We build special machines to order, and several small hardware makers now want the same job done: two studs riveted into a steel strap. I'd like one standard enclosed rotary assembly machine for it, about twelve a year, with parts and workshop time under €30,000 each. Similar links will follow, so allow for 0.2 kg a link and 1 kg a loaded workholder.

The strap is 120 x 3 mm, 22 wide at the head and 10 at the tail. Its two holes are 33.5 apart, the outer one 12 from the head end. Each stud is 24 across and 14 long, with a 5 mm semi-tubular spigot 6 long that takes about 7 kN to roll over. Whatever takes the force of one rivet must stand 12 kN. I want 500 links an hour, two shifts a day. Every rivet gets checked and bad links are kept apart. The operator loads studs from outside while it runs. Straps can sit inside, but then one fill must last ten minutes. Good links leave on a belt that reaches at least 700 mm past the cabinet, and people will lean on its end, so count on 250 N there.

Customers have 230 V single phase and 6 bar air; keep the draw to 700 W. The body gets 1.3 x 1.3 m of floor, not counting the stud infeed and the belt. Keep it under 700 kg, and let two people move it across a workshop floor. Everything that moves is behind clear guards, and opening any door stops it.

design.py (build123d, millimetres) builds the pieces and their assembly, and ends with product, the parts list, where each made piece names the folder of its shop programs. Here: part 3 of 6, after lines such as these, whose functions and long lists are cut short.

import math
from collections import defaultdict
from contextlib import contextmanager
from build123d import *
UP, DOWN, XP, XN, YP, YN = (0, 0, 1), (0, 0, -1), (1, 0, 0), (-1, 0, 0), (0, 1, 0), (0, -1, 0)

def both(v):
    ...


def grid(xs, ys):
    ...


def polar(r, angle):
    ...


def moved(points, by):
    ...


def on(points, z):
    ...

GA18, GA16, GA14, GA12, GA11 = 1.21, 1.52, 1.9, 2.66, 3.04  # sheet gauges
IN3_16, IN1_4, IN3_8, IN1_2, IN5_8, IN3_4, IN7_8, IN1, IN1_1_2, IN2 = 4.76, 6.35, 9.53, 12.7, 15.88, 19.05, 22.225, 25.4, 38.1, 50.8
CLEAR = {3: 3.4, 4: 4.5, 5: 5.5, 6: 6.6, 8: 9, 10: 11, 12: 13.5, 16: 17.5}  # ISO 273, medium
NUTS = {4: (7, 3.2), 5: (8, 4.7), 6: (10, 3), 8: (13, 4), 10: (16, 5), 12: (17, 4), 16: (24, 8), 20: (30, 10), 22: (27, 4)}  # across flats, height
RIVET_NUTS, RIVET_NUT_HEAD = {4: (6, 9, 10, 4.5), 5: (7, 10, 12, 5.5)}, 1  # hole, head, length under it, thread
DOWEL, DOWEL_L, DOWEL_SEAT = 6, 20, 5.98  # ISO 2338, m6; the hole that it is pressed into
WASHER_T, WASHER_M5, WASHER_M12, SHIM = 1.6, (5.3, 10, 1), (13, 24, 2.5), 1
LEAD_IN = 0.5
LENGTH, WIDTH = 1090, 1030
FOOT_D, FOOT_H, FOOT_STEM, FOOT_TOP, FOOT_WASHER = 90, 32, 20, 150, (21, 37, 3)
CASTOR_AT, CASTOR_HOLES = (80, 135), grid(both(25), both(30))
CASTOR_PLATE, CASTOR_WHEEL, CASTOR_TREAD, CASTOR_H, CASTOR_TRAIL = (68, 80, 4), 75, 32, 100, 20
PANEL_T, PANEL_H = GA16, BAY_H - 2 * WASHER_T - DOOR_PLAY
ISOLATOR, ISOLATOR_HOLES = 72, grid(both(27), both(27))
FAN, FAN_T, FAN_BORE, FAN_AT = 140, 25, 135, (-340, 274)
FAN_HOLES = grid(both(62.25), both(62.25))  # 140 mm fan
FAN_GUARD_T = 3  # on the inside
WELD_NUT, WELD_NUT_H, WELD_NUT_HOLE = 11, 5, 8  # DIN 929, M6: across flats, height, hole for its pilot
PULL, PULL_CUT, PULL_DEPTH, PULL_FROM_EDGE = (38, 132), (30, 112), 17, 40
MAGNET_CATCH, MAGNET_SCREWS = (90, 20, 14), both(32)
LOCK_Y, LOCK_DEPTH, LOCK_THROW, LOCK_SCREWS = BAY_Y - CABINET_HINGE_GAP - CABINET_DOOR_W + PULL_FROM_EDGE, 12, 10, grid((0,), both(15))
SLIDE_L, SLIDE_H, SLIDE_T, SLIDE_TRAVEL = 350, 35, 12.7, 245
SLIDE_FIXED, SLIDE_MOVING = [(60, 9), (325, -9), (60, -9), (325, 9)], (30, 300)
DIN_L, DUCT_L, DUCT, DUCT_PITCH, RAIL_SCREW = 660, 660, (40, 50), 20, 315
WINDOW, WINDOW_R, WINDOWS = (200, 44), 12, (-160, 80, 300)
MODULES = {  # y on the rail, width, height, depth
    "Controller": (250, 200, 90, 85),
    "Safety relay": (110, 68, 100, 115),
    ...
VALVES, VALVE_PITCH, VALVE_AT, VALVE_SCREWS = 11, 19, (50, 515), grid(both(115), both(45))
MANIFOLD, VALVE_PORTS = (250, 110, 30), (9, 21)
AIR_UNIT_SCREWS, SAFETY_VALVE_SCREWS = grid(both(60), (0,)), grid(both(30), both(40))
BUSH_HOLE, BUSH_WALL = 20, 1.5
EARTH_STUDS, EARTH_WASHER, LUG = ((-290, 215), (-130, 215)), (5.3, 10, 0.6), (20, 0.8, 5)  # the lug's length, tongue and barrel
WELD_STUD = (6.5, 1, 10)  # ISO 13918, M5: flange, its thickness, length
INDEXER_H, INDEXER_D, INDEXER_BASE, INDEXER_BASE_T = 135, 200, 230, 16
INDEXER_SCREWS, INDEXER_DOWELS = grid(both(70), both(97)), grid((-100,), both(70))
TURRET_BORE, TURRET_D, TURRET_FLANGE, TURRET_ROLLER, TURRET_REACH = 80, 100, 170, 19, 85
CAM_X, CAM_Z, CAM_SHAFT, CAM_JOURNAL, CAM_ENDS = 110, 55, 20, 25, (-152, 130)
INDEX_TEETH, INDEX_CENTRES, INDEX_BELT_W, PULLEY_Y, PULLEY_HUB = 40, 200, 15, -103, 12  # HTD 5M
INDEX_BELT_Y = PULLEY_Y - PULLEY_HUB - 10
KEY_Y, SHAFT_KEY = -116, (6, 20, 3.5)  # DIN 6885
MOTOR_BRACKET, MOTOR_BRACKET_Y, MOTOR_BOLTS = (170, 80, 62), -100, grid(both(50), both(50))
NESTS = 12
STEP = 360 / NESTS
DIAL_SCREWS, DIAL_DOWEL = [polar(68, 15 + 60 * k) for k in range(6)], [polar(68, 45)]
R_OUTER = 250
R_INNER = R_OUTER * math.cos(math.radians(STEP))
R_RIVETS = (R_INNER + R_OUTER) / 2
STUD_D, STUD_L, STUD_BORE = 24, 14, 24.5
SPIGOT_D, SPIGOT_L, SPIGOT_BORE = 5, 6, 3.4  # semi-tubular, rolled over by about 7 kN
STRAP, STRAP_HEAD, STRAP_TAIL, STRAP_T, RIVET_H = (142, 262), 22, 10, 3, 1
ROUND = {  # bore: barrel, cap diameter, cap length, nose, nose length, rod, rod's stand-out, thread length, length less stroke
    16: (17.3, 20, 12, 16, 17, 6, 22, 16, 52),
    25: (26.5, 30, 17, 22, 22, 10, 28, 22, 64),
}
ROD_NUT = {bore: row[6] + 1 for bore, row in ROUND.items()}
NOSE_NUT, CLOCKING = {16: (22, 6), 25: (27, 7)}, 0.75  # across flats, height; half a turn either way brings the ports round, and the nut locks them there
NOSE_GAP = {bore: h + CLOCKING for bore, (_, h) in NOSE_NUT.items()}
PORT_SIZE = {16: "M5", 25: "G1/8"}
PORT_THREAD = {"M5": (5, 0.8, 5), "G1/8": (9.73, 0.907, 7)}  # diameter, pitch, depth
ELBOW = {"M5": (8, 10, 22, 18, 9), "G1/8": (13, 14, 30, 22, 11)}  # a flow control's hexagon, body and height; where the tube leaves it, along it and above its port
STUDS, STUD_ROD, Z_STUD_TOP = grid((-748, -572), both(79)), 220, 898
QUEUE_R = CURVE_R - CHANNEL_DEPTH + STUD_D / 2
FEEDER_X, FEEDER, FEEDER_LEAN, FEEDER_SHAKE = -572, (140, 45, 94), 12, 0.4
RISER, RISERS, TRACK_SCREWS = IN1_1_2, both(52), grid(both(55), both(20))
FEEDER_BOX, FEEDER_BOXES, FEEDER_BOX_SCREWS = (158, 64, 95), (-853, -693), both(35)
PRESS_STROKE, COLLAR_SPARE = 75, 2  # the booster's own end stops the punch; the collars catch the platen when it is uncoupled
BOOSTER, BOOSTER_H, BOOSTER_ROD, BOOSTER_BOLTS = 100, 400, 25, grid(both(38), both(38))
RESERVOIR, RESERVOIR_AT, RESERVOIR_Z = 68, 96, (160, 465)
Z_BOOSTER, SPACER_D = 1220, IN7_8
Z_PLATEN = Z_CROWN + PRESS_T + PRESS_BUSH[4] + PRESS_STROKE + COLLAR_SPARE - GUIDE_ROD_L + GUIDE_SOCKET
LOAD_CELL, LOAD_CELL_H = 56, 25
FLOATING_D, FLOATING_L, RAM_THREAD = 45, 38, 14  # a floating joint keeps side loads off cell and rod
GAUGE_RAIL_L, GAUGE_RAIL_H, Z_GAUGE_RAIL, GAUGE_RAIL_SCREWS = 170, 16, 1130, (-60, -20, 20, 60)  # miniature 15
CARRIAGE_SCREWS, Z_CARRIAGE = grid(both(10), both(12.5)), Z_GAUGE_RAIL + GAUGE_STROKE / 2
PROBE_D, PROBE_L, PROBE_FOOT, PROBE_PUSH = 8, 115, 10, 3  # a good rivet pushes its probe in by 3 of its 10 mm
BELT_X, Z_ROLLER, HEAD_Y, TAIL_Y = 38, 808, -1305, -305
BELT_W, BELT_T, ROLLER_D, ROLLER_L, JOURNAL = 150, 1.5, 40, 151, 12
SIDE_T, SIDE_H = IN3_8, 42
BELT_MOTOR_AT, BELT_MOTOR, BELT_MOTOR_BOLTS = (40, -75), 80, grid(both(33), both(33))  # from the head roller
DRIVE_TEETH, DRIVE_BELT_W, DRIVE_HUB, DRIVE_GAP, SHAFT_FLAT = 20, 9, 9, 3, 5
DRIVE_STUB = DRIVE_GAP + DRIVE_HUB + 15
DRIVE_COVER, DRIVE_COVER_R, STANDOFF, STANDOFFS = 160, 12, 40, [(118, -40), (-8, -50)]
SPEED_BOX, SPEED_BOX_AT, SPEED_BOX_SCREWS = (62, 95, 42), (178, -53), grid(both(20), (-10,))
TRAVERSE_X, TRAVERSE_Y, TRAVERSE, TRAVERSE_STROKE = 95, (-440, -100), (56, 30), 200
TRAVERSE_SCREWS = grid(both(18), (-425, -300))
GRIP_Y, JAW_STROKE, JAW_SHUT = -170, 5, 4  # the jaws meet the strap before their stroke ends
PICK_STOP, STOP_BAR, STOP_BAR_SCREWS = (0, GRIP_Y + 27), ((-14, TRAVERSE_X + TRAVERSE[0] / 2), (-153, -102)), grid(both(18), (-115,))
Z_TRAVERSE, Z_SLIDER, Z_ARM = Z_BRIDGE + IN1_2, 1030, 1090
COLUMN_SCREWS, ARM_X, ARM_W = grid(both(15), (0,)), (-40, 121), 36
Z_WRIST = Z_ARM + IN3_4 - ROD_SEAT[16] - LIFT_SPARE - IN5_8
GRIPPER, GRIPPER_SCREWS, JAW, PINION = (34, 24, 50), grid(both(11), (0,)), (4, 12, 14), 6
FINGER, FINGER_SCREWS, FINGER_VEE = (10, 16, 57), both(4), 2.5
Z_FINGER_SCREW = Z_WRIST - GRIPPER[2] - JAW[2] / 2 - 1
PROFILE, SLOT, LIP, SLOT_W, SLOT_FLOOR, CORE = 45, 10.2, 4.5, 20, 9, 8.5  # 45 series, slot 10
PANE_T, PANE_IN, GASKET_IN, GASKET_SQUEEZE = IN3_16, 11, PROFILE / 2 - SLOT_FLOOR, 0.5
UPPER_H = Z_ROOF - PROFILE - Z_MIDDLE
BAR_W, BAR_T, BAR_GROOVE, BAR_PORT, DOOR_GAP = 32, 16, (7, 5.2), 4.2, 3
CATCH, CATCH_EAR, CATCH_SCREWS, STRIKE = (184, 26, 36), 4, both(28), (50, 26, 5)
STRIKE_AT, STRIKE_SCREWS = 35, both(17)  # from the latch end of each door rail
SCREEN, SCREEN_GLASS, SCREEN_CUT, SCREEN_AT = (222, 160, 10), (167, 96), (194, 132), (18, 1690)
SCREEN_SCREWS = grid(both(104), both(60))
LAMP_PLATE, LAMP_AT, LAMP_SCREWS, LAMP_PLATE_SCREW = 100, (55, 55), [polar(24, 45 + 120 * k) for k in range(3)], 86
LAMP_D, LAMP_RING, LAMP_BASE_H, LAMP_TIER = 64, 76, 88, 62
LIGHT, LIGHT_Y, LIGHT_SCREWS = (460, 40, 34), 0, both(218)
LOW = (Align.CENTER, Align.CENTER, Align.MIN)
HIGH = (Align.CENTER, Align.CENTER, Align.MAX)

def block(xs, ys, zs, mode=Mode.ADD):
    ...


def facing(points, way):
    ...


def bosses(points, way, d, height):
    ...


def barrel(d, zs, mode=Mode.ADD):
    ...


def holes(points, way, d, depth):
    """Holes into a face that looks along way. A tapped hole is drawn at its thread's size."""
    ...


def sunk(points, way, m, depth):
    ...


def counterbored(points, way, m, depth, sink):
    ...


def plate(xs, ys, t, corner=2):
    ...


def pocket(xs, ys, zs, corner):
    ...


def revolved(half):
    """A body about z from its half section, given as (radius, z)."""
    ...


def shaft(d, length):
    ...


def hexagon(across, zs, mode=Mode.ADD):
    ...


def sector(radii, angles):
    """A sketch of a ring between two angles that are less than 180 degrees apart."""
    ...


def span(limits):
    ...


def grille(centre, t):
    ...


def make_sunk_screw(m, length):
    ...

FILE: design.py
def make_security_screw():
    with BuildPart() as screw:
        add(make_sunk_screw(4, 12))
        barrel(1, (-2, 0))  # the pin that keeps a plain key out
    return screw.part


def make_nose_nut(bore):
    across, h = NOSE_NUT[bore]
    with BuildPart() as nut:
        hexagon(across, (0, h))
        barrel(ROUND[bore][3], (0, h), Mode.SUBTRACT)
    return nut.part


def make_shim(d, points, m):
    with BuildPart() as shim:
        barrel(d, (0, SHIM))
        holes(on(points, SHIM), UP, CLEAR[m], SHIM)
    return shim.part


def make_nut(m):
    across, h = NUTS[m]
    with BuildPart() as nut:
        hexagon(across, (0, h))
        barrel(m, (0, h), Mode.SUBTRACT)
    return nut.part


def make_ring(bore, outside, h):
    with BuildPart() as ring:
        barrel(outside, (0, h))
        barrel(bore, (0, h), Mode.SUBTRACT)
    return ring.part


def make_dowel(d, length):
    with BuildPart() as dowel:
        shaft(d, length)
    return dowel.part


def make_threaded_rod():
    with BuildPart() as rod:
        barrel(16, (-STUD_ROD, 0))
        chamfer(rod.edges().filter_by(GeomType.CIRCLE), 1)
    return rod.part


def make_weld_nut():
    pilot = 0.75
    with BuildPart() as nut:
        hexagon(WELD_NUT, (0, WELD_NUT_H))
        barrel(WELD_NUT_HOLE - 0.1, (-pilot, 0))
        barrel(6, (-pilot, WELD_NUT_H), Mode.SUBTRACT)
    return nut.part


def make_rivet_nut(m):
    """Drawn before it is set, without the collar that folds behind the wall."""
    hole, head, length, thread = RIVET_NUTS[m]
    with BuildPart() as nut:
        barrel(head, (0, RIVET_NUT_HEAD))
        barrel(hole, (-length, 0))
        barrel(m, (-length, 0), Mode.SUBTRACT)
        barrel(m + 0.6, (thread - length, RIVET_NUT_HEAD), Mode.SUBTRACT)
    return nut.part


def make_weld_stud():
    d, t, length = WELD_STUD
    with BuildPart() as stud:
        barrel(d, (0, t))
        barrel(5, (0, length))
    return stud.part


def make_hammer_nut():
    with BuildPart() as nut:
        with BuildSketch(Plane.YZ):
            Polygon((-9.75, 0), (-9.75, -3.5), (-7.25, -6), (7.25, -6), (9.75, -3.5), (9.75, 0), align=None)
        extrude(amount=4.9, both=True)
        block(both(4.9), both(4.9), (0, 2.5))
        barrel(6, (-6, 2.5), Mode.SUBTRACT)
    return nut.part


def make_standoff():
    with BuildPart() as standoff:
        hexagon(7, (0, STANDOFF))
        barrel(4, (-8, 0))
        holes([(0, 0, STANDOFF)], UP, 4, 9)
    return standoff.part


def key_outline():
    with BuildSketch() as outline:
        SlotOverall(SHAFT_KEY[1], SHAFT_KEY[0])
    return outline.sketch


def make_key():
    with BuildPart() as key:
        extrude(key_outline(), amount=SHAFT_KEY[0])
    return key.part


def keyway(y):
    """The key's seat on top of a shaft that runs along y."""
    with BuildSketch(Plane((0, y, CAM_SHAFT / 2 - SHAFT_KEY[2]), x_dir=YP, z_dir=UP)) as seat:
        add(key_outline())
    extrude(seat.sketch, amount=SHAFT_KEY[0], mode=Mode.SUBTRACT)


def make_bush(bore, outside, length, collar, t):
    with BuildPart() as bush:
        barrel(outside, (t - length, 0))
        barrel(collar, (0, t))
        barrel(bore + 0.06, (t - length, t), Mode.SUBTRACT)
    return bush.part


def make_guide_rod(d, length, m):
    with BuildPart() as rod:
        shaft(d, length)
        holes([(0, 0, 0)], DOWN, m, 3 * m)
        holes([(0, 0, length)], UP, m, 3 * m)
    return rod.part


# ================================================================ bought for the cabinet
def make_foot_pad():
    r = FOOT_D / 2
    with BuildPart() as pad:
        revolved([(0, 0), (r - 2, 0), (r, 2), (r, 10), (r - 4, 14), (17, FOOT_H), (0, FOOT_H)])
    return pad.part


def make_foot_stem():
    with BuildPart() as stem:
        hexagon(24, (FOOT_H, FOOT_H + 9))
        barrel(FOOT_STEM, (FOOT_H, FOOT_TOP))
    return stem.part


CASTOR_AXLE = (-CASTOR_TRAIL, 0, CASTOR_WHEEL / 2 - CASTOR_H)


def make_castor_plate():
    w, length, t = CASTOR_PLATE
    with BuildPart() as top:
        with BuildSketch():
            RectangleRounded(w, length, 6)
        extrude(amount=-t)
        barrel(16, (-16.1, -t))
        barrel(24, (-19, -16.1))
        holes(on(CASTOR_HOLES, 0), UP, CLEAR[8], t)
    return top.part


def make_castor_fork():
    x, _, z = CASTOR_AXLE
    half = CASTOR_TREAD / 2 + 0.2
    with BuildPart() as fork:
        barrel(58, (-16, -CASTOR_PLATE[2] - 0.1))
        with BuildSketch(Plane.XZ):
            with BuildLine():
                Polyline((x - 11, z), (-20, -16), (20, -16), (x + 11, z))
                ThreePointArc((x + 11, z), (x, z - 11), (x - 11, z))
            make_face()
        extrude(amount=half + 3, both=True)
        block(both(40), both(half), (-CASTOR_H, -16), Mode.SUBTRACT)
        bosses([(x, -half - 5, z)], YP, 10, 2 * half + 10)
        barrel(16.1, (-16, 0), Mode.SUBTRACT)
    return fork.part


def make_castor_wheel():
    with BuildPart() as wheel:
        barrel(CASTOR_WHEEL, both(CASTOR_TREAD / 2))
        fillet(wheel.edges().filter_by(GeomType.CIRCLE), 5)
        barrel(10.1, both(CASTOR_TREAD / 2), Mode.SUBTRACT)
    return wheel.part


def snap_in_case(depth):
    """z = 0 is the sheet's outer face, and the barbs close behind the sheet."""
    w, h = PULL_CUT[0] / 2 - 0.05, PULL_CUT[1] / 2 - 0.05
    with BuildSketch() as rim:
        RectangleRounded(*PULL, 2)
    extrude(rim.sketch, amount=-2)
    plate(both(w), both(h), depth)
    for s in both(1):
        with BuildSketch(Plane.XZ) as barb:
            Polygon((s * w, PANEL_T), (s * (w + 0.6), PANEL_T), (s * w, PANEL_T + 4), align=None)
        extrude(barb.sketch, amount=20, both=True)
    return w, h


def make_pull():
    with BuildPart() as pull:
        w, h = snap_in_case(PULL_DEPTH)
        pocket(both(w - 1.5), both(h - 1.5), (0, PULL_DEPTH - 1.5), 1)
        pocket((1.5 - w, 4), both(h - 12), (-2, 0), 3)
    return pull.part


LOCK_SLIDER = ((9, 32, (-2, 2)), (4, 25, (2, 8)), (7, 25, (8, LOCK_DEPTH)))  # grip, web and back: half width, half length, depths


def make_lock_case():
    with BuildPart() as case:
        w, h = snap_in_case(LOCK_DEPTH - 1)
        for x in both(w - 2.25):
            block((x - 0.75, x + 0.75), both(h - 1.5), (0, LOCK_DEPTH), Mode.SUBTRACT)  # the barbs' walls spring into these
        for (x, y, (front, back)), play in zip(LOCK_SLIDER, (0.5, 0, 0.5)):
            block(both(x + 0.05), (-y - LOCK_THROW - play, y + play), (front - 0.05, back + 0.05), Mode.SUBTRACT)
        bosses([(0, -52, -2)], DOWN, 14, 1)  # key barrel
        block(both(1), (-56, -48), (-3, 0), Mode.SUBTRACT)
    return case.part


def make_lock_slider():
    with BuildPart() as slider:
        for x, y, zs in LOCK_SLIDER:
            block(both(x), both(y), zs)
        pocket(both(7), (-28, -8), (-2, 1), 3)
        holes(on(LOCK_SCREWS, LOCK_DEPTH), UP, 4, 8)
    return slider.part


def make_magnetic_catch():
    w, depth, h = MAGNET_CATCH
    with BuildPart() as catch:
        plate(both(w / 2), both(depth / 2), h)
        holes([(x, 0, h) for x in MAGNET_SCREWS], UP, CLEAR[4], h)
    return catch.part


SLIDE_BACK, SLIDE_PEG = 4, 320


def make_slide_channel():
    with BuildPart() as channel:
        block((0, SLIDE_L), both(SLIDE_H / 2), (0, SLIDE_T - 1.5))
        block((0, SLIDE_L), both(SLIDE_H / 2 - 1.5), (SLIDE_BACK, SLIDE_T - 3), Mode.SUBTRACT)
        block((0, SLIDE_L), both(12), (SLIDE_BACK, SLIDE_T), Mode.SUBTRACT)
        block((SLIDE_PEG - SLIDE_TRAVEL - 3, SLIDE_PEG + 3), both(3), (1, SLIDE_BACK), Mode.SUBTRACT)
        holes(on(SLIDE_FIXED, 0), DOWN, 4, SLIDE_BACK)
    return channel.part


def make_slide_runner():
    with BuildPart() as runner:
        block((0, SLIDE_L), both(SLIDE_H / 2 - 1.6), (SLIDE_BACK + 0.1, SLIDE_T - 3.1))
        block((0, SLIDE_L), both(11.9), (SLIDE_BACK + 0.1, SLIDE_T))
        block((SLIDE_PEG - 3, SLIDE_PEG + 3), both(2.9), (1.5, SLIDE_T))
        holes([(x, 0, SLIDE_T) for x in SLIDE_MOVING], UP, 4, 8)
    return runner.part


ISOLATOR_PLATE_T, ISOLATOR_BODY = 6, 62


def make_isolator_plate():
    t = ISOLATOR_PLATE_T
    with BuildPart() as front:
        plate(both(ISOLATOR / 2), both(ISOLATOR / 2), t, 5)
        barrel(60, (t, t + 10))
        barrel(10.1, (0, t + 10), Mode.SUBTRACT)
        barrel(24, (0, 3), Mode.SUBTRACT)
        with BuildSketch(Plane.XY.offset(t + 6)):  # the knob's peg runs here, from off to on
            add(sector((18, 24), (0, 90)))
            with PolarLocations(21, 2, angular_range=180):
                Circle(3)
        extrude(amount=4, mode=Mode.SUBTRACT)
        holes(on(ISOLATOR_HOLES, t), UP, CLEAR[4], t)
    return front.part


def make_isolator_knob():
    z = ISOLATOR_PLATE_T + 10.1
    with BuildPart() as knob:
        barrel(54, (z, z + 8))
        with BuildSketch(Plane.XY.offset(z + 8)):
            Polygon((-8, -34), (8, -34), (8, 18), (0, 28), (-8, 18), align=None)
        extrude(amount=18, taper=3)
        barrel(10, (-16, z))
        barrel(22, (0.5, 2.9))
        bosses([(21, 0, z)], DOWN, 5.9, 3.5)
    return knob.part


def make_isolator_body():
    with BuildPart() as body:
        plate(both(33), both(33), 10, 4)
        plate(both(24), both(30), ISOLATOR_BODY)
        barrel(10.1, (0, 16), Mode.SUBTRACT)
        holes(on(ISOLATOR_HOLES, 0), DOWN, 4, 10)
    return body.part


def make_fan_frame():
    with BuildPart() as frame:
        plate(both(FAN / 2), both(FAN / 2), FAN_T, 6)
        barrel(FAN_BORE, (0, FAN_T), Mode.SUBTRACT)
        barrel(46, (FAN_T - 3, FAN_T))
        block(both(FAN / 2), both(3), (FAN_T - 3, FAN_T))
        block(both(3), both(FAN / 2), (FAN_T - 3, FAN_T))
        barrel(10, (8, FAN_T))
        barrel(16, (6, 8))
        holes(on(FAN_HOLES, FAN_T), UP, CLEAR[4], FAN_T)
    return frame.part


def make_fan_rotor():
    with BuildPart() as rotor:
        barrel(46, (2, FAN_T - 3.1))
        with Locations(*[Rot(0, 0, k * 360 / 7) * Pos(42, 0, 12) * Rot(28, 0, 0) for k in range(7)]):
            Box(45, 30, 1.5)
        barrel(10.1, (8, FAN_T), Mode.SUBTRACT)
        barrel(16.2, (5.9, 8.1), Mode.SUBTRACT)
    return rotor.part


def make_fan_guard():
    with BuildPart() as guard:
        plate(both(FAN / 2), both(FAN / 2), FAN_GUARD_T, 6)
        grille((0, 0), FAN_GUARD_T)
        holes(on(FAN_HOLES, FAN_GUARD_T), UP, CLEAR[4], FAN_GUARD_T)
    return guard.part


def make_cable_bush(hole, length):
    """Its flange lies under z = 0, and its sleeve is squeezed into the hole."""
    with BuildPart() as bush:
        barrel(hole + 4, (-BUSH_WALL, 0))
        barrel(hole + 0.4, (0, length))
        barrel(hole - 2 * BUSH_WALL, (-BUSH_WALL, length), Mode.SUBTRACT)
    return bush.part


def make_edge_trim():
    """Round the edge of a window in the backplate."""
    (w, h), lap = WINDOW, 4
    with BuildPart() as trim:
        for zs, grow in (((-BUSH_WALL, 0), lap), ((0, GA12), 0), ((GA12, GA12 + BUSH_WALL), lap)):
            with BuildSketch(Plane.XY.offset(zs[0])):
                RectangleRounded(w + 2 * grow, h + 2 * grow, WINDOW_R + grow)
            extrude(amount=span(zs))
        pocket(both(w / 2 - BUSH_WALL), both(h / 2 - BUSH_WALL), (-BUSH_WALL, GA12 + BUSH_WALL), WINDOW_R - BUSH_WALL)
    return trim.part


INLET_THREAD, INLET_OUT = 14, 26


def make_inlet(bore):
    """Cable gland or bulkhead union, M20 x 1.5."""
    with BuildPart() as inlet:
        hexagon(24, (0, 6))
        barrel(20, (-INLET_THREAD, 10))
        revolved([(0, 10), (12, 10), (12, INLET_OUT - 6), (8, INLET_OUT), (0, INLET_OUT)])
        barrel(bore, (-INLET_THREAD, INLET_OUT), Mode.SUBTRACT)
    return inlet.part


PLUG_D, PLUG_L, PLUG_AT = 39.5, 53, (-120, 590)  # CEE 7/7

def make_mains_plug():
    r = PLUG_D / 2
    with BuildPart() as plug:
        revolved([(0, 0), (18.4, 0), (18.4, 17.5), (r, 17.5), (r, 21.5), (11, 46), (6, 46), (6, PLUG_L), (0, PLUG_L)])
        for side in both(1):
            block(both(4.5), sorted((15.2 * side, r * side)), (0, 17.5), Mode.SUBTRACT)  # the socket's earth clips run here
        bosses(on(grid(both(9.5), (0,)), 0), DOWN, 4.8, 19)
    return plug.part


# ================================================================ bought for the controls; z = 0 is the backplate's face
DIN_H = 7.5


def make_earth_lug():
    length, t, d = LUG
    with BuildPart() as lug:
        barrel(EARTH_WASHER[1], (0, t))
        block((0, length / 2), both(d / 2 - 0.5), (0, t))
        bosses([(0.4 * length, 0, d / 2 + 0.1)], XP, d, 0.6 * length)
        barrel(EARTH_WASHER[0], (0, t), Mode.SUBTRACT)
    return lug.part


def make_din_rail():
    half = [(12.5, 0), (12.5, DIN_H - 1), (17.5, DIN_H - 1), (17.5, DIN_H), (11.5, DIN_H), (11.5, 1)]  # EN 60715, 35 x 7.5
    with BuildPart() as rail:
        with BuildSketch(Plane.YZ):
            Polygon(*half, *[(-y, z) for y, z in half[::-1]], align=None)
        extrude(amount=DIN_L / 2, both=True)
        holes([(x, 0, 1) for x in both(RAIL_SCREW)], UP, CLEAR[5], 1)
    return rail.part


def make_module(name):
    _, w, h, depth = MODULES[name]
    shoulder = DIN_H + 0.7 * depth
    with BuildPart() as module:
        block(both(w / 2), both(h / 2), (DIN_H - 3, shoulder))
        block(both(w / 2), both(h / 2 - 14), (shoulder, DIN_H + depth))
        block(both(w / 2), both(17.5), (DIN_H - 1, DIN_H), Mode.SUBTRACT)  # clips on a 35 mm rail
        block(both(w / 2), both(16), (0, DIN_H - 1), Mode.SUBTRACT)
        with Locations((0, 0, shoulder)):
            with GridLocations(12, h - 14, w // 12, 2):  # terminal screws
                Box(6, 6, 8, mode=Mode.SUBTRACT)
    return module.part


DUCT_WALL, DUCT_SLOT = 1.5, 10


def make_duct():
    w, h = DUCT
    with BuildPart() as duct:
        block(both(DUCT_L / 2), both(w / 2), (0, h))
        block(both(DUCT_L / 2), both(w / 2 + 0.5), (h - 2, h))
        block(both(DUCT_L / 2), both(w / 2 - DUCT_WALL), (DUCT_WALL, h), Mode.SUBTRACT)
        with Locations((0, 0, h / 2 + 1)):
            with GridLocations(DUCT_PITCH, 0, DUCT_L // DUCT_PITCH - 2, 1):
                Box(DUCT_SLOT, w, h - 12, mode=Mode.SUBTRACT)
        holes([(x, 0, DUCT_WALL) for x in both(RAIL_SCREW)], UP, CLEAR[5], DUCT_WALL)
    return duct.part


def make_duct_lid():
    w, h = DUCT[0] / 2, DUCT[1]
    half = [(w + 1.7, h + 1.2), (w + 1.7, h - 4), (w + 0.7, h - 4), (w, h - 2), (w + 0.5, h - 2), (w + 0.5, h)]
    with BuildPart() as lid:
        with BuildSketch(Plane.YZ):
            Polygon(*half[::-1], *[(-y, z) for y, z in half], align=None)
        extrude(amount=DUCT_L / 2, both=True)
    return lid.part


def make_valve_island():
    w, h, t = MANIFOLD
    row = [VALVE_PITCH * (k - VALVES // 2) for k in range(VALVES)]
    with BuildPart() as island:
        plate(both(w / 2), both(h / 2), t, 3)
        with Locations(*[(x, 0, t) for x in row]):
            Box(VALVE_PITCH - 1, 60, 28, align=LOW)
        with Locations(*[(x, -42, t) for x in row]):
            Box(VALVE_PITCH - 3, 24, 40, align=LOW)  # solenoids
        bosses([(x, h / 2, z) for x in row for z in VALVE_PORTS], YP, 11, 8)
        bosses([(row[0], 0, t + 28)], UP, 16, 24)  # the pusher's regulator
        bosses([(w / 2, 0, t / 2)], XP, 18, 14)
        bosses([(-w / 2, 15, t / 2)], XN, 20, 40)  # silencer
        holes(on(VALVE_SCREWS, 0), DOWN, 5, 12)
    return island.part


AIR_UNIT, AIR_AXIS = (170, 46, 50), 42


def make_air_unit():
    w, h, t = AIR_UNIT
    with BuildPart() as unit:
        block(both(w / 2 - 15), both(12), (0, AIR_AXIS))
        block(both(w / 2), both(h / 2), (AIR_AXIS - t / 2, AIR_AXIS + t / 2))
        bosses([(0, -h / 2, AIR_AXIS)], YN, 42, 60)  # filter bowl
        bosses([(0, h / 2, AIR_AXIS)], YP, 34, 45)  # regulator
        bosses([(x, h / 2, AIR_AXIS) for x in both(58)], YP, 28, 30)  # lockable valve, pressure switch
        bosses([(-w / 2, 0, AIR_AXIS)], XN, 12, 24)  # plug for the shop's hose
        bosses([(0, 0, AIR_AXIS + t / 2)], UP, 40, 20)  # gauge
        holes(on(AIR_UNIT_SCREWS, 0), DOWN, 5, 12)
    return unit.part


SAFETY_VALVE = (90, 110, 70)


def make_safety_valve():
    w, h, t = SAFETY_VALVE
    with BuildPart() as valve:
        plate(both(w / 2), both(h / 2), t, 4)
        for x in both(w / 4):
            block((x - 15, x + 15), (5, h / 2 - 5), (t, t + 12))  # a pilot valve and a spool sensor for each channel
        bosses([(0, -h / 2, AIR_AXIS)], YN, 40, 70)  # silencer
        holes(on(SAFETY_VALVE_SCREWS, 0), DOWN, 5, 12)
    return valve.part


def make_barrel_sensor(d, length):
    """Its face lies on z = 0 and looks down."""
    with BuildPart() as sensor:
        barrel(d, (0, length))
        barrel(0.6 * d, (length, length + 6))
    return sensor.part


# ================================================================ bought drives
TURRET_BEARING, CAM_BEARING = (TURRET_D, 140, 25), (CAM_JOURNAL, 52, 16)  # taper roller bearings 32920 and 30205
TURRET_SEATS, CAM_SEAT, CAM_BOX, CAM_CAP = (13, 78), 52, 80, 87
TURRET_SEAL, CAM_SEAL = (TURRET_D, 120, 12), (CAM_JOURNAL, 40, 7)
TURRET_FLANGE_T = 16


def make_indexer_housing():
    top = INDEXER_H - TURRET_FLANGE_T - 1
    low, high = TURRET_SEATS
    with BuildPart() as housing:
        plate(both(INDEXER_BASE / 2), both(INDEXER_BASE / 2), INDEXER_BASE_T, 10)
        barrel(INDEXER_D, (0, top))
        plate((0, CAM_X + 48), both(CAM_BOX), 2 * CAM_Z - 5, 8)
        bosses([(CAM_X, -CAM_CAP, CAM_Z)], YP, 70, 2 * CAM_CAP)  # eccentric bearing caps
        bosses([(CAM_X + 48, -30, 40)], XP, 24, 4)  # sight glass
        barrel(TURRET_D + 4, (4, top), Mode.SUBTRACT)
        barrel(TURRET_BEARING[1], (low, high + TURRET_BEARING[2]), Mode.SUBTRACT)
        barrel(TURRET_SEAL[1], (high, top), Mode.SUBTRACT)
        barrel(2 * TURRET_REACH + 6, (low + TURRET_BEARING[2], high), Mode.SUBTRACT)
        for way in (YN, YP):
            middle = [(CAM_X, 0, CAM_Z)]
            for d, reach in ((76, CAM_SEAT - 6), (CAM_BEARING[1], CAM_SEAT + CAM_BEARING[2]), (CAM_SEAL[1], CAM_CAP)):
                holes(middle, way, d, reach)
        holes(on(INDEXER_SCREWS, INDEXER_BASE_T), UP, CLEAR[10], INDEXER_BASE_T)
        holes(on(INDEXER_DOWELS, INDEXER_BASE_T), UP, DOWEL, INDEXER_BASE_T)
    return housing.part


def make_indexer_turret():
    with BuildPart() as turret:
        barrel(TURRET_D - 0.06, (6, INDEXER_H + 8))  # its top is the dial's spigot
        barrel(TURRET_FLANGE, (INDEXER_H - TURRET_FLANGE_T, INDEXER_H))
        barrel(130, (TURRET_SEATS[0] + TURRET_BEARING[2] + 0.05, TURRET_SEATS[1] - 0.05))
        for k in range(NESTS):
            bosses([(0, 0, CAM_Z)], (*polar(1, k * STEP), 0), TURRET_ROLLER, TURRET_REACH)
        barrel(TURRET_BORE, (0, INDEXER_H + 8), Mode.SUBTRACT)
        holes(on(DIAL_SCREWS, INDEXER_H), UP, 8, TURRET_FLANGE_T)
        holes(on(DIAL_DOWEL, INDEXER_H), UP, DOWEL, DOWEL_L / 2)
    return turret.part


def make_indexer_cam():
    """The hourglass cam on its shaft along y; its rib is not drawn."""
    sweep, half = TURRET_REACH + 1.5, 40
    throat, lip = CAM_X - sweep, CAM_X - math.sqrt(sweep**2 - half**2)
    collar, journal, end, seat = 17, CAM_JOURNAL / 2 - 0.03, CAM_SHAFT / 2, CAM_SEAT - 0.05
    with BuildPart() as cam:
        with BuildSketch():
            with BuildLine():
                Polyline(
                    (lip, half), (collar, half), (collar, seat), (journal, seat), (journal, CAM_CAP + 2), (end, CAM_CAP + 2), (end, CAM_ENDS[1]), (0, CAM_ENDS[1]),
                    (0, CAM_ENDS[0]), (end, CAM_ENDS[0]), (end, PULLEY_Y), (journal, PULLEY_Y), (journal, -seat), (collar, -seat), (collar, -half), (lip, -half),
                )
                ThreePointArc((lip, -half), (throat, 0), (lip, half))
            make_face()
        revolve(axis=Axis.Y)
        keyway(KEY_Y)
    return cam.part


MOTOR_FACE, INDEX_MOTOR = MOTOR_BRACKET_Y + IN1_4, (124, 95, 130, 290)  # gearhead square and length, motor diameter, overall length
MOTOR_LEAD = (INDEX_MOTOR[2] / 2 + 22, 195, 0)


def motor_bearing(d):
    """The room of an output shaft and its collar in a gearhead whose face lies on y = 0."""
    holes([(0, 0, 0)], YN, d + 0.06, 30)
    holes([(0, 10, 0)], YN, d + 10, 6)


def motor_shaft(d, out):
    bosses([(0, -out, 0)], YP, d, out + 29)
    bosses([(0, 10.05, 0)], YP, d + 8, 5.9)


def make_index_motor():
    w, gearhead, d, length = INDEX_MOTOR
    with BuildPart() as motor:
        with BuildSketch(Plane.XZ):
            RectangleRounded(w, w, 10)
        extrude(amount=-gearhead)
        bosses([(0, gearhead, 0)], YP, d - 16, length - gearhead)
        with Locations(*[Rot(0, 22.5 * k, 0) * Pos(0, gearhead + 60, 0) for k in range(8)]):
            Box(d, 110, 3)  # ribs
        bosses([(0, length - 75, 0)], YP, d, 75)  # cowl over brake and fan
        block((d / 2 - 15, MOTOR_LEAD[0] + 18), (MOTOR_LEAD[1] - 80, MOTOR_LEAD[1]), both(38))  # terminal box
        motor_bearing(CAM_SHAFT)
        holes([(x, 0, z) for x, z in MOTOR_BOLTS], YN, 8, 18)
    return motor.part


def make_index_motor_shaft():
    with BuildPart() as output:
        motor_shaft(CAM_SHAFT, MOTOR_FACE - INDEX_BELT_Y + 12)
        bosses([(0, PULLEY_Y - MOTOR_FACE, 0)], YP, CAM_JOURNAL, MOTOR_FACE - PULLEY_Y - 1)
        keyway(KEY_Y - MOTOR_FACE)
    return output.part


BELT_MOTOR_L, BELT_MOTOR_D = (40, 115), 72


def make_belt_motor():
    gearhead, length = BELT_MOTOR_L
    with BuildPart() as motor:
        bosses([(0, 0, 0)], YP, BELT_MOTOR_D, length)
        fillet(motor.edges().sort_by(Axis.Y)[-1], 6)
        with BuildSketch(Plane.XZ):
            RectangleRounded(BELT_MOTOR, BELT_MOTOR, 6)
        extrude(amount=-gearhead)
        motor_bearing(JOURNAL)
        holes([(x, 0, z) for x, z in BELT_MOTOR_BOLTS], YN, 5, 14)
    return motor.part


def make_belt_motor_shaft():
    out = SIDE_T + DRIVE_STUB
    with BuildPart() as output:
        motor_shaft(JOURNAL, out)
        block((SHAFT_FLAT, JOURNAL), (-out, -SIDE_T - DRIVE_GAP), both(JOURNAL), Mode.SUBTRACT)
    return output.part


HTD, HTD_BACK, HTD_LAND, HTD_TOOTH = 5, 1.168, 0.572, [(0.58, 1.942), (1.069, 1.608), (1.436, 0.969), (1.8, 0)]  # HTD 5M
PULLEY_FLANGE = 1.5


def pitch_radius(teeth):
    return teeth * HTD / (2 * math.pi)


def pulley(teeth, belt, hub, hub_d, bore, screw):
    tip, face = pitch_radius(teeth) - HTD_LAND, belt + 2
    length = hub + face + 2 * PULLEY_FLANGE
    with BuildSketch(Plane.XY.offset(hub + PULLEY_FLANGE)) as toothed:
        Circle(tip)
        with PolarLocations(tip, teeth, start_angle=180 / teeth):
            Polygon((0.3, 1.9), (-1.2, 1.55), (-2.16, 0.8), (-2.16, -0.8), (-1.2, -1.55), (0.3, -1.9), align=None, mode=Mode.SUBTRACT)
    extrude(toothed.sketch, amount=face)
    barrel(hub_d, (0, hub))
    for z in (hub, length - PULLEY_FLANGE):
        barrel(2 * tip + 5.5, (z, z + PULLEY_FLANGE))
    barrel(bore, (0, length), Mode.SUBTRACT)
    holes([(hub_d / 2, 0, hub / 2)], XP, screw, hub_d / 2)
    return length


INDEX_HUB_D, DRIVE_HUB_D, KEYWAY_TOP = 44, 26, CAM_SHAFT / 2 + 2.8


def make_index_pulley(clutch):
    with BuildPart() as wheel:
        length = pulley(INDEX_TEETH, INDEX_BELT_W, PULLEY_HUB, INDEX_HUB_D, CAM_SHAFT, 5)
        if clutch:
            barrel(60, (length, length + 8))
            hexagon(41, (length + 8, PULLEY_Y - CAM_ENDS[0]))
            barrel(CAM_SHAFT, (0, 60), Mode.SUBTRACT)
        block((0, KEYWAY_TOP), both(SHAFT_KEY[0] / 2), (0, 60), Mode.SUBTRACT)
    return wheel.part


def make_drive_pulley():
    with BuildPart() as wheel:
        pulley(DRIVE_TEETH, DRIVE_BELT_W, DRIVE_HUB, DRIVE_HUB_D, JOURNAL, 4)
    return wheel.part


def make_toothed_belt(teeth, centres, w):
    """Round two equal pulleys, at the origin and at x = centres."""
    r = pitch_radius(teeth)
    half_loop = centres + math.pi * r

    def along(s, h):
        far, s = divmod(s, half_loop)
        x, y = (s, r + h) if s < centres else moved([polar(r + h, 90 - math.degrees((s - centres) / r))], (centres, 0))[0]
        return (centres - x, -y) if far else (x, y)

    tooth = [(-u, depth) for u, depth in HTD_TOOTH[::-1]] + HTD_TOOTH
    with BuildPart() as belt:
        with BuildSketch():
            with Locations((centres / 2, 0)):
                SlotCenterToCenter(centres, 2 * (r + HTD_BACK))
            Polygon(*[along((k + 0.5) * HTD + u, -HTD_LAND - depth) for k in range(round(2 * half_loop / HTD)) for u, depth in tooth][::-1], align=None, mode=Mode.SUBTRACT)
        extrude(amount=w / 2, both=True)
    return belt.part


def make_conveyor_belt():
    with BuildPart() as belt:
        with BuildSketch():
            SlotCenterToCenter(TAIL_Y - HEAD_Y, ROLLER_D + 2 * BELT_T)
            SlotCenterToCenter(TAIL_Y - HEAD_Y, ROLLER_D, mode=Mode.SUBTRACT)
        extrude(amount=BELT_W / 2, both=True)
    return belt.part


def make_speed_controller():
    w, h, t = SPEED_BOX
    with BuildPart() as box:
        plate(both(w / 2 - 2), both(h / 2 - 2), t - 5)
        block(both(w / 2), both(h / 2), (t - 5, t))
        block(both(w / 2 - 6), both(h / 2 - 8), (t - 1, t), Mode.SUBTRACT)
        bosses([(0, 12, t - 1)], UP, 26, 12)
        block(both(11), (-30, -14), (t - 1, t + 4))
        holes(on(SPEED_BOX_SCREWS, 0), DOWN, 4, 9)
    return box.part


FEEDER_FOOT, FEEDER_TOP, FEEDER_LEAF = 14, 14, 58


def make_feeder_base():
    length, w, h = FEEDER
    with BuildPart() as base:
        block(both(length / 2), both(w / 2), (0, FEEDER_FOOT))
        block(both(FEEDER_LEAF - 10), both(w / 2), (0, h - FEEDER_TOP - 2))
        bosses([(-20, -w / 2 - 2, 48)], YP, 12, w + 4)  # the side covers' screws
        block(both(12 + FEEDER_SHAKE), both(17.05), (39.95, 52.05), Mode.SUBTRACT)  # the armature's gap
        block(both(12 + FEEDER_SHAKE), both(10.05), (40, h), Mode.SUBTRACT)
        holes([(x, 0, 0) for x in RISERS], DOWN, 6, FEEDER_FOOT - 1)
    return base.part


def make_feeder_leaf():
    h = FEEDER[2] - FEEDER_TOP - FEEDER_FOOT
    lean = h / 2 * math.tan(math.radians(FEEDER_LEAN))
    with BuildPart() as leaf:
        with BuildSketch(Plane.XZ):
            Polygon((lean - 2, 0), (lean + 2, 0), (2 - lean, h), (-2 - lean, h), align=None)
        extrude(amount=FEEDER[1] / 2 - 2, both=True)
    return leaf.part


def make_feeder_top():
    length, w, h = FEEDER
    with BuildPart() as top:
        block(both(length / 2), both(w / 2 + 5), (h - FEEDER_TOP, h))
        block(both(12), both(10), (40, h))
        block(both(12), both(17), (40, 52))
        holes(on(TRACK_SCREWS, h), UP, 5, 12)
    return top.part


def make_feeder_controller():
    length, w, h = FEEDER_BOX
    with BuildPart() as box:
        plate(both(length / 2 - 4), both(w / 2), h, 4)
        block((24 - length / 2, 0), (-w / 2, 1 - w / 2), (h / 2, h - 10), Mode.SUBTRACT)  # display
        bosses([(20, -w / 2, 73)], YN, 16, 6)
        with Locations((0, 0, h)):
            with GridLocations(0, 9, 1, 6):
                Box(length - 30, 4, 8, mode=Mode.SUBTRACT)
        holes([(x, 0, 0) for x in FEEDER_BOX_SCREWS], DOWN, 5, 10)
    return box.part


# ================================================================ bought pneumatics; a cylinder's shoulder lies on z = 0, and its ports face +y
def ports(bore, stroke):
    _, d, cap, *_, dead = ROUND[bore]
    return [(0, d / 2, -cap / 2), (0, d / 2, cap / 2 - dead - stroke)]


def reed_switches(bore, stroke):
    tube, _, cap, *_, dead = ROUND[bore]
    return [(0, tube / 2 + 2, -cap - 14), (0, tube / 2 + 2, cap + 14 - dead - stroke)]


def make_cylinder(bore, stroke):
    tube, d, cap, nose, nose_l, rod, _, _, dead = ROUND[bore]
    end = -dead - stroke
    with BuildPart() as body:
        barrel(tube, (end, 0))
        barrel(d, (-cap, 0))
        barrel(d, (end, end + cap))
        barrel(nose, (0, nose_l))
        for _, y, z in reed_switches(bore, stroke):
            barrel(tube + 1.2, (z - 4, z + 4))
            block(both(3), (0, y + 3), (z - 8, z + 8))
        barrel(bore, (end + cap, -cap), Mode.SUBTRACT)
        barrel(rod + 0.1, (-cap, nose_l), Mode.SUBTRACT)
        holes(ports(bore, stroke), YP, *PORT_THREAD[PORT_SIZE[bore]][::2])
    return body.part


def make_piston_rod(bore, stroke):
    _, _, cap, _, _, rod, out, thread, dead = ROUND[bore]
    with BuildPart() as piston:
        barrel(bore - 0.1, (cap - dead - stroke, -cap - stroke))
        barrel(rod, (-cap - stroke, out + thread))
    return piston.part


def make_flow_control(size):
    (d, _, depth), (across, body, h, reach, z) = PORT_THREAD[size], ELBOW[size]
    with BuildPart() as valve:
        barrel(d, (1 - depth, 0))
        hexagon(across, (0, 3))
        barrel(body, (3, 2 * z - 3))
        bosses([(0, 0, z)], XP, 9, reach)
        barrel(5, (0, h))
        barrel(7, (h - 4, h))
    return valve.part


BOOSTER_CAP, BOOSTER_WAIST, BOOSTER_BORE, BOOSTER_PISTON = 35, (150, 200), 63, 25
BOOSTER_PORTS = [(0, BOOSTER / 2, BOOSTER_CAP / 2), (0, BOOSTER / 2, BOOSTER_H - BOOSTER_CAP / 2)]
BOOSTER_UNION = 16


def make_booster():
    half, top = BOOSTER / 2, BOOSTER_H - BOOSTER_CAP
    with BuildPart() as body:
        for zs in ((0, BOOSTER_CAP), BOOSTER_WAIST, (top, BOOSTER_H)):
            with BuildSketch(Plane.XY.offset(zs[0])) as cap:
                Rectangle(BOOSTER, BOOSTER)
                chamfer(cap.vertices(), 4)
            extrude(amount=span(zs))
        barrel(BOOSTER_BORE + 10, (0, BOOSTER_WAIST[0]))
        barrel(88, (BOOSTER_WAIST[1], top))
        bosses(on(BOOSTER_BOLTS, BOOSTER_CAP), UP, 10, BOOSTER_H - BOOSTER_CAP + 14)  # tie rods
        with BuildSketch(Plane.XY.offset(BOOSTER_H)):
            with Locations(*BOOSTER_BOLTS):
                RegularPolygon(8, 6, major_radius=False)
        extrude(amount=9)
        block((half, RESERVOIR_AT + RESERVOIR / 2 + 2), both(RESERVOIR / 2 + 2), (RESERVOIR_Z[0], RESERVOIR_Z[0] + 25))
        bosses([(RESERVOIR_AT, 0, RESERVOIR_Z[0])], UP, RESERVOIR, span(RESERVOIR_Z))
        bosses([(RESERVOIR_AT, 0, RESERVOIR_Z[1] - 18)], UP, RESERVOIR + 6, 18)
        bosses([(RESERVOIR_AT, 0, RESERVOIR_Z[1])], UP, 22, 12)  # filler
        bosses(BOOSTER_PORTS, YP, 16, BOOSTER_UNION)
        barrel(BOOSTER_BORE, (BOOSTER_CAP, BOOSTER_CAP + PRESS_STROKE + BOOSTER_PISTON), Mode.SUBTRACT)
        barrel(80, (BOOSTER_WAIST[1], top), Mode.SUBTRACT)
        holes([(RESERVOIR_AT, 0, RESERVOIR_Z[1] - 18)], UP, RESERVOIR - 8, span(RESERVOIR_Z) - 43)
        barrel(BOOSTER_ROD + 0.1, (0, BOOSTER_CAP), Mode.SUBTRACT)
        holes(on(BOOSTER_BOLTS, 0), DOWN, 10, 25)
    return body.part


BOOSTER_END = Z_PLATEN + LOAD_CELL_H + FLOATING_L - Z_BOOSTER


def spanner_flats(across, zs):
    for s in both(1):
        block(sorted((s * across / 2, s * across)), both(across), zs, Mode.SUBTRACT)


def make_booster_rod():
    piston = BOOSTER_CAP + PRESS_STROKE
    with BuildPart() as rod:
        barrel(BOOSTER_BORE - 0.1, (piston, piston + BOOSTER_PISTON))
        barrel(BOOSTER_ROD, (BOOSTER_END, piston))
        barrel(12, (BOOSTER_END - RAM_THREAD, BOOSTER_END))
        spanner_flats(22, (BOOSTER_END + 3, BOOSTER_END + 13))
    return rod.part


def make_floating_joint():
    """Its stud turns in its body, so the hexagon screws it into the load cell while platen and rod stand still."""
    with BuildPart() as coupling:
        barrel(12, (-RAM_THREAD, 11))
        hexagon(24, (0, 8))
        barrel(20, (8, 11))
        barrel(FLOATING_D, (11, FLOATING_L))
        spanner_flats(41, (FLOATING_L - 10, FLOATING_L))
        holes([(0, 0, FLOATING_L)], UP, 12, RAM_THREAD + 3)
    return coupling.part


def make_load_cell():
    r = LOAD_CELL / 2
    with BuildPart() as cell:
        revolved([(0, -20), (6, -20), (6, 0), (r, 0), (r, LOAD_CELL_H - 5), (r - 12, LOAD_CELL_H - 5), (r - 12, LOAD_CELL_H), (0, LOAD_CELL_H)])
        bosses([(0, 0, 10)], YP, 8, r + 10)
        spanner_flats(50, (8, LOAD_CELL_H))
        holes([(0, 0, LOAD_CELL_H)], UP, 12, 17)
    return cell.part


def make_gauge_rail():
    with BuildPart() as rail:
        block(both(GAUGE_RAIL_L / 2), both(7.5), (0, 10))
        for s in both(1):
            block(both(GAUGE_RAIL_L / 2), sorted((6.3 * s, 8 * s)), (5, 7.5), Mode.SUBTRACT)
        counterbored([(x, 0, 10) for x in GAUGE_RAIL_SCREWS], UP, 3, 10, 4.5)
    return rail.part


def make_gauge_carriage():
    with BuildPart() as carriage:
        block(both(21), both(16), (4, GAUGE_RAIL_H))
        block(both(21), both(7.55), (7.45, 10.5), Mode.SUBTRACT)
        block(both(21), both(7.55), (0, 5.05), Mode.SUBTRACT)
        block(both(21), both(6.35), (0, 10), Mode.SUBTRACT)
        holes(on(CARRIAGE_SCREWS, GAUGE_RAIL_H), UP, 3, 4.5)
    return carriage.part


def make_probe():
    with BuildPart() as probe:
        barrel(PROBE_FOOT, (0, 5))
        barrel(4, (0, 30))
        barrel(PROBE_D - 0.02, (22, PROBE_L))
    return probe.part


TRAVERSE_CAP, TRAVERSE_BORE = 30, 20
SLIDER_L = span(TRAVERSE_Y) - 2 * TRAVERSE_CAP - TRAVERSE_STROKE
TRAVERSE_PORTS = [(TRAVERSE[0] / 2, y, TRAVERSE[1] / 2) for y in (TRAVERSE_Y[0] + TRAVERSE_CAP / 2, TRAVERSE_Y[1] - TRAVERSE_CAP / 2)]


def make_traverse_body():
    (w, h), inside = TRAVERSE, (TRAVERSE_Y[0] + TRAVERSE_CAP, TRAVERSE_Y[1] - TRAVERSE_CAP)
    with BuildPart() as body:
        block(both(w / 2), TRAVERSE_Y, (0, h + 10))
        block(both(w / 2), inside, (h, h + 10), Mode.SUBTRACT)
        holes([(0, inside[0], h / 2)], YN, TRAVERSE_BORE, span(inside))
        block(both(3), inside, (h / 2, h), Mode.SUBTRACT)
        for s in both(1):  # guide grooves; the lower ones hold the reed switches
            for zs in ((h - 8, h - 4), (6, 10)):
                block(sorted((s * (w / 2 - 3), s * w)), inside, zs, Mode.SUBTRACT)
        holes(on(TRAVERSE_SCREWS + STOP_BAR_SCREWS, 0), DOWN, 5, 10)
        holes(TRAVERSE_PORTS, XP, 5, 5)
    return body.part


def make_traverse_slider():
    (w, h), ys, top = TRAVERSE, both(SLIDER_L / 2), Z_SLIDER - Z_TRAVERSE
    with BuildPart() as slider:
        block(both(w / 2 + 4), ys, (h - 7.95, top))
        block(both(w / 2 + 0.05), ys, (h - 4.05, h + 0.05), Mode.SUBTRACT)
        block(both(w / 2 - 2.9), ys, (0, h), Mode.SUBTRACT)
        block(both(2.9), ys, (h / 2, top))
        bosses([(0, ys[0], h / 2)], YP, TRAVERSE_BORE - 0.1, SLIDER_L)
        holes(on(COLUMN_SCREWS, top), UP, 6, 12)
    return slider.part


GRIPPER_PORTS = [(x, -GRIPPER[1] / 2, -14) for x in both(8)]


def make_gripper_body():
    w, depth, h = GRIPPER
    with BuildPart() as body:
        block(both(w / 2), both(depth / 2), (-h, 0))
        chamfer(body.edges().filter_by(Axis.Z), 1.5)
        block(both(JAW[1]), both(10.05), (3 - h, 9 - h), Mode.SUBTRACT)
        block(both(JAW[1]), both(FINGER[1] / 2 + 0.05), (-h, 3 - h), Mode.SUBTRACT)
        barrel(PINION / 2 + 0.05, (9 - h, 17 - h), Mode.SUBTRACT)
        holes(on(GRIPPER_SCREWS, 0), UP, 4, 12)
        holes(GRIPPER_PORTS, YN, 5, 5)
    return body.part


def make_gripper_jaw():
    (t, outer, length), h = JAW, GRIPPER[2]
    with BuildPart() as jaw:
        block((outer - t, outer), both(FINGER[1] / 2), (-h - length, 1.5 - h))
        block((outer - t, outer), (PINION / 2 + 0.1, FINGER[1] / 2), (-h, 4 - h))
        block((JAW_STROKE - outer, outer), (PINION / 2 + 0.1, 10), (3.05 - h, 8.95 - h))  # its rack
        holes([(outer, y, Z_FINGER_SCREW - Z_WRIST) for y in FINGER_SCREWS], XP, 3, t)
    return jaw.part


def make_gripper_pinion():
    h = GRIPPER[2]
    with BuildPart() as pinion:
        barrel(PINION, (3.05 - h, 8.95 - h))
        barrel(PINION / 2, (8.95 - h, 16.9 - h))
    return pinion.part


# ================================================================ bought for the guard
def make_gasket_frame(w):
    with BuildPart() as gasket:
        block(both(w / 2 + GASKET_IN), both(UPPER_H / 2 + GASKET_IN), both(SLOT / 2))
        block(both(w / 2), both(UPPER_H / 2), both(SLOT / 2), Mode.SUBTRACT)
        block(both(w / 2 + PANE_IN), both(UPPER_H / 2 + PANE_IN), both(PANE_T / 2 - GASKET_SQUEEZE), Mode.SUBTRACT)
    return gasket.part


def make_gasket_strip(length):
    with BuildPart() as gasket:
        block(both(length / 2 - 2), (-GASKET_IN, 0), both(SLOT / 2))
        block(both(length / 2), (-PANE_IN, 0), both(PANE_T / 2 - GASKET_SQUEEZE), Mode.SUBTRACT)
    return gasket.part


def make_guard_catch():
    """It hangs from z = 0 with its screws on y = 0; the doors close on its -y face."""
    w, depth, h = CATCH
    front = BAR_T + STRIKE[2] - PROFILE / 2
    with BuildPart() as catch:
        block(both(w / 2), (front, front + depth), (-h, 0))
        block(both(CATCH_SCREWS[1] + 10), (front, 10), (-h, 0), Mode.SUBTRACT)
        block(both(CATCH_SCREWS[1] + 10), (-6, 10), (-CATCH_EAR, 0))
        holes([(x, 0, 0) for x in CATCH_SCREWS], UP, CLEAR[6], CATCH_EAR)
    return catch.part


def make_strike():
    with BuildPart() as strike:
        plate(both(STRIKE[0] / 2), both(STRIKE[1] / 2), STRIKE[2], 6)
        sunk([(x, 0, STRIKE[2]) for x in STRIKE_SCREWS], UP, 4, STRIKE[2])
    return strike.part


SCREEN_DEPTH = 36


def make_screen_case():
    w, h, t = SCREEN
    with BuildPart() as case:
        plate(both(w / 2), both(h / 2), t, 5)
        with BuildSketch():
            RectangleRounded(SCREEN_CUT[0] - 1, SCREEN_CUT[1] - 1, 5)
        extrude(amount=-SCREEN_DEPTH)
        block(both(SCREEN_GLASS[0] / 2), both(SCREEN_GLASS[1] / 2), (t - 3, t), Mode.SUBTRACT)
        holes(on(SCREEN_SCREWS, 0), DOWN, 4, 7)
    return case.part


def make_screen_glass():
    with BuildPart() as glass:
        block(both(SCREEN_GLASS[0] / 2), both(SCREEN_GLASS[1] / 2), (SCREEN[2] - 3, SCREEN[2] - 1.5))
    return glass.part


BUTTON_DEPTH = 38


def make_button(mushroom):
    with BuildPart() as button:
        revolved([(0, -BUTTON_DEPTH), (9.5, -BUTTON_DEPTH), (9.5, -16), (11, -16), (11, 0), (13, 0), (13, 2), (11, 4), (0, 4)])
        if mushroom:
            revolved([(0, 4), (8, 4), (8, 10), (15, 10), (15, 15), (10, 19), (0, 20)])
        else:
            barrel(18, (4, 6))
    return button.part


def make_lamp_base():
    r = LAMP_D / 2
    with BuildPart() as base:
        revolved([(0, 0), (34, 0), (34, 8), (18, 12), (18, 18), (12, 18), (12, 56), (r - 4, 64), (r, 72), (r, LAMP_BASE_H), (0, LAMP_BASE_H)])
        barrel(12, (0, 50), Mode.SUBTRACT)
        holes(on(LAMP_SCREWS, 0), DOWN, 4, 7)
    return base.part


def make_lamp_tier():
    with BuildPart() as tier:
        barrel(LAMP_D, (0, LAMP_TIER))
        barrel(LAMP_RING, (4, 12))
    return tier.part


def make_lamp_cap():
    with BuildPart() as cap:
        barrel(LAMP_RING - 4, (0, 14))
        fillet(cap.edges().sort_by(Axis.Z)[-1], 3)
    return cap.part


def make_work_light():
    length, w, h = LIGHT
    with BuildPart() as light:
        block(both(length / 2), both(w / 2), (-CATCH_EAR, 0))
        with BuildSketch(Plane.YZ) as section:
            Rectangle(w, h, align=(Align.CENTER, Align.MAX))
            fillet(section.vertices().sort_by(Axis.Y)[:2], w / 2 - 2)
        extrude(amount=length / 2 - 26, both=True)
        holes([(x, 0, 0) for x in LIGHT_SCREWS], UP, CLEAR[6], CATCH_EAR)
    return light.part


# ================================================================ the work
def stud():
    r, tip, top = STUD_D / 2, SPIGOT_D / 2, STUD_L + SPIGOT_L
    revolved([(0, 0), (r - 2, 0), (r, 2), (r, STUD_L - 2), (r - 2, STUD_L), (tip, STUD_L), (tip, top - LEAD_IN), (tip - LEAD_IN, top), (0, top)])


def make_stud(bored=True):
    with BuildPart() as part:
        stud()
        if bored:
            holes([(0, 0, STUD_L + SPIGOT_L)], UP, SPIGOT_BORE, SPIGOT_L - 2)
    return part.part


def make_stud_queue():
    """Studs nose to tail round the curve, about its centre; y points up."""
    pitch = math.degrees((STUD_L + SPIGOT_L - 0.3) / QUEUE_R)
    one = make_stud(bored=False)
    with BuildPart() as queue:
        for k in range(int(90 / pitch)):
            with Locations(Rot(0, 0, (k + 0.3) * pitch) * Plane((QUEUE_R, -STUD_L / 2, 0), z_dir=YP).location):
                add(one)
    return queue.part


def make_link():
    studs = [(r - R_RIVETS, 0) for r in (R_INNER, R_OUTER)]
    tail, head = [x - R_RIVETS for x in STRAP]
    with BuildPart() as link:
        bosses(on(studs, 0), UP, STUD_D, STUD_L)
        with BuildSketch(Plane.XY.offset(STUD_L)):
            with Locations(((studs[0][0] + head) / 2 + 0.5, 0)):
                RectangleRounded(head - studs[0][0] - 1, STRAP_HEAD, 5)
            with Locations(((tail + head) / 2, 0)):
                SlotOverall(head - tail, STRAP_TAIL)
        extrude(amount=STRAP_T)
        bosses(on(studs, STUD_L + STRAP_T), UP, 8, RIVET_H)
        heads = on(studs, STUD_L + STRAP_T + RIVET_H)
        holes(heads, UP, SPIGOT_BORE, RIVET_H + 1)
        with facing(heads, UP):
            Cone(SPIGOT_BORE / 2, SPIGOT_BORE / 2 + RIVET_H, RIVET_H, align=HIGH, mode=Mode.SUBTRACT)
    return link.part


# ================================================================ the assembly plan
# Each lay_out function fits one part of the machine in the order of assembly, and so fills these tables.
PLACES, BODIES, JOINS, ORDER = defaultdict(list), defaultdict(list, frame=[]), [], []
JOINTS, STOPS, COUPLES, DRIVES, FITTINGS, SWITCHES, LUGS = [], [], [], [], {}, {}, {}
here = {"frame": Location(), "body": "frame", "steps": ORDER}


@contextmanager
def using(**changes):
    before = dict(here)
    here.update(changes)
    yield
    here.update(before)


def station(place):
    return using(frame=here["frame"] * place)


def side(k):
    """Side k of the machine, anticlockwise from the belt's: x runs along it, and y = 0 is its outer face."""
    return station(Rot(0, 0, 90 * k) * Pos(0, -(LENGTH if k % 2 else WIDTH) / 2))


def at(point, z=UP, x=None):
    return Plane(point, x_dir=x or (YP if z[0] else XP), z_dir=z).location


def world(point):
    return [round(v, 4) for v in (here["frame"] * Pos(*point)).position]


def heading(way):
    return [round(a - b, 4) for a, b in zip(world(way), world((0, 0, 0)))]


def scaled(way, length):
    return tuple(length * v for v in way)


def copy(piece, place, body=None):
    PLACES[piece].append(here["frame"] * place)
    name = f"{piece}-{len(PLACES[piece])}"
    BODIES[body or here["body"]].append(name)
    return name


def step(names, way=UP, travel=150, path=None, in_place=None):
    if in_place:
        how = {"in_place": in_place}
    elif path:
        how = {"path": [heading(move) for move in path]}
    else:
        how = {"from": heading(way), "travel": travel} if here["steps"] else {}
    here["steps"].append({"put": list(names), **how})
    return names


def put(piece, *places, body=None, **how):
    names = step([copy(piece, place, body) for place in places], **how)
    return names if len(names) > 1 else names[0]


def unit(*parts, **how):
    """The parts of one bought unit, each (piece, place) or (piece, place, body), fitted in one step."""
    return step([copy(*part) for part in parts], **how)


@contextmanager
def group(name, **how):
    """What is built on the bench, and then fitted as one."""
    steps = []
    with using(steps=steps):
        yield
    ORDER.append({"group": name, "steps": steps})
    step(["@" + name], **how)


def screws(kind, m, length, points, way, travel=None, **how):
    return put(f"{kind} screw M{m}x{length}", *[at(point, way) for point in points], way=way, travel=travel or length + 15, **how)


def join(kind, name, *others):
    JOINS.extend([name, other, kind] for other in others)


def joint(name, kind, point, axis, base="frame", ends=None, **words):
    """ends: the two copies that meet at each end of its range."""
    JOINTS.append({"name": name, "type": kind, "on": base, "moves": name, "at": world(point), "axis": heading(axis), **words})
    if ends:
        STOPS.extend({"joint": name, "at": end, "between": list(ends)} for end in words["range"])


def drive(name, by, rated, peak, speed, **words):
    DRIVES.append({"joint": name, "by": list(by), "rated": rated, "peak": peak, "speed": speed, **words})


def thrust(bore, bar, rod=0):
    return round(bar / 10 * math.pi / 4 * (bore**2 - rod**2))


def rivet_nuts(m, points, way, tube):
    """Set once the frame is coated; what is screwed on bears on their heads."""
    join("crimp", tube, *put(f"Rivet nut M{m}", *[at(point, way) for point in points], way=way, travel=30))


def cable_bush(hole, length, place, host):
    with station(place):
        join("press", host, put(f"Cable bush {hole}", Location(), way=DOWN, travel=length + 10))


def earth_lug(name, z=0):
    """Gives the height of the lug's upper face."""
    put("Serrated washer", Pos(0, 0, z), travel=20)
    put("Earth lug", Pos(0, 0, z + EARTH_WASHER[2]), travel=20)
    LUGS[name] = world((LUG[0], 0, z + EARTH_WASHER[2] + LUG[2] / 2 + 0.1))
    return z + EARTH_WASHER[2] + LUG[1]


def earth_screw(name, place, sheet=0):
    """Into a tapped hole, or through a sheet of that thickness into a nut."""
    with station(place):
        screws("Button", 5, 10 if sheet else 8, [(0, 0, earth_lug(name))], UP)
        if sheet:
            put("Nut M5", at((0, 0, -sheet), DOWN), way=DOWN, travel=20)


def earth_stud(name, place, host):
    """The stud is welded on before its host is coated, and is masked."""
    with station(place):
        join("weld", put("Weld stud", Location(), travel=30), host)
        put("Nut M5", Pos(0, 0, earth_lug(name, WELD_STUD[1])), travel=20)


def earth_bolt(name, place):
    """A screw through a masked spot of a panel serves as its stud."""
    with station(place):
        screws("Button", 5, 12, [(0, 0, -PANEL_T)], DOWN)
        put("Nut M5", Pos(0, 0, earth_lug(name)), travel=20)


def flow_controls(name, points, way, elbows, body=None, size="M5"):
    places, (*_, reach, z) = [at(point, way, elbow) for point, elbow in zip(points, elbows)], ELBOW[size]
    put("Flow control" if size == "M5" else "Large flow control", *places, body=body, way=way, travel=20)
    FITTINGS[name] = [here["frame"] * place * Pos(reach, 0, z) for place in places]

def air_cylinder(name, bore, stroke, place, speed, elbows, base="frame", out=False, bars=(5, 6), spare=0, **words):
    """A round cylinder screwed by its nose into the face at place, with its flow controls, lock nuts and axis.

    out: drawn with its rod out; bars: least and full pressure; spare: more free thread behind the nut.
    """
    size, rod = f"{bore}x{stroke}", ROUND[bore][5]
    with station(place * Pos(0, 0, -NOSE_GAP[bore])):
        with group(name + " cylinder", way=DOWN, travel=60 + stroke * out):
            pair = unit((f"Cylinder {size}", Location(), base), (f"Piston rod {size}", Pos(0, 0, stroke * out), name))
            put(f"Nose nut M{ROUND[bore][3]}", Pos(0, 0, CLOCKING), body=base, travel=60 + stroke * out)
            flow_controls(name, ports(bore, stroke), YP, elbows, base, PORT_SIZE[bore])
            put(f"Thin nut M{rod}", Pos(0, 0, ROD_NUT[bore] + spare + stroke * out), body=name, travel=30)
        joint(name, "slide", (0, 0, 0), DOWN if out else UP, base, pair, range=[0, stroke], **words)
        SWITCHES[name] = [here["frame"] * Pos(*point) for point in reed_switches(bore, stroke)]
    drive(name, pair, thrust(bore, bars[0], rod), thrust(bore, bars[1]), speed)
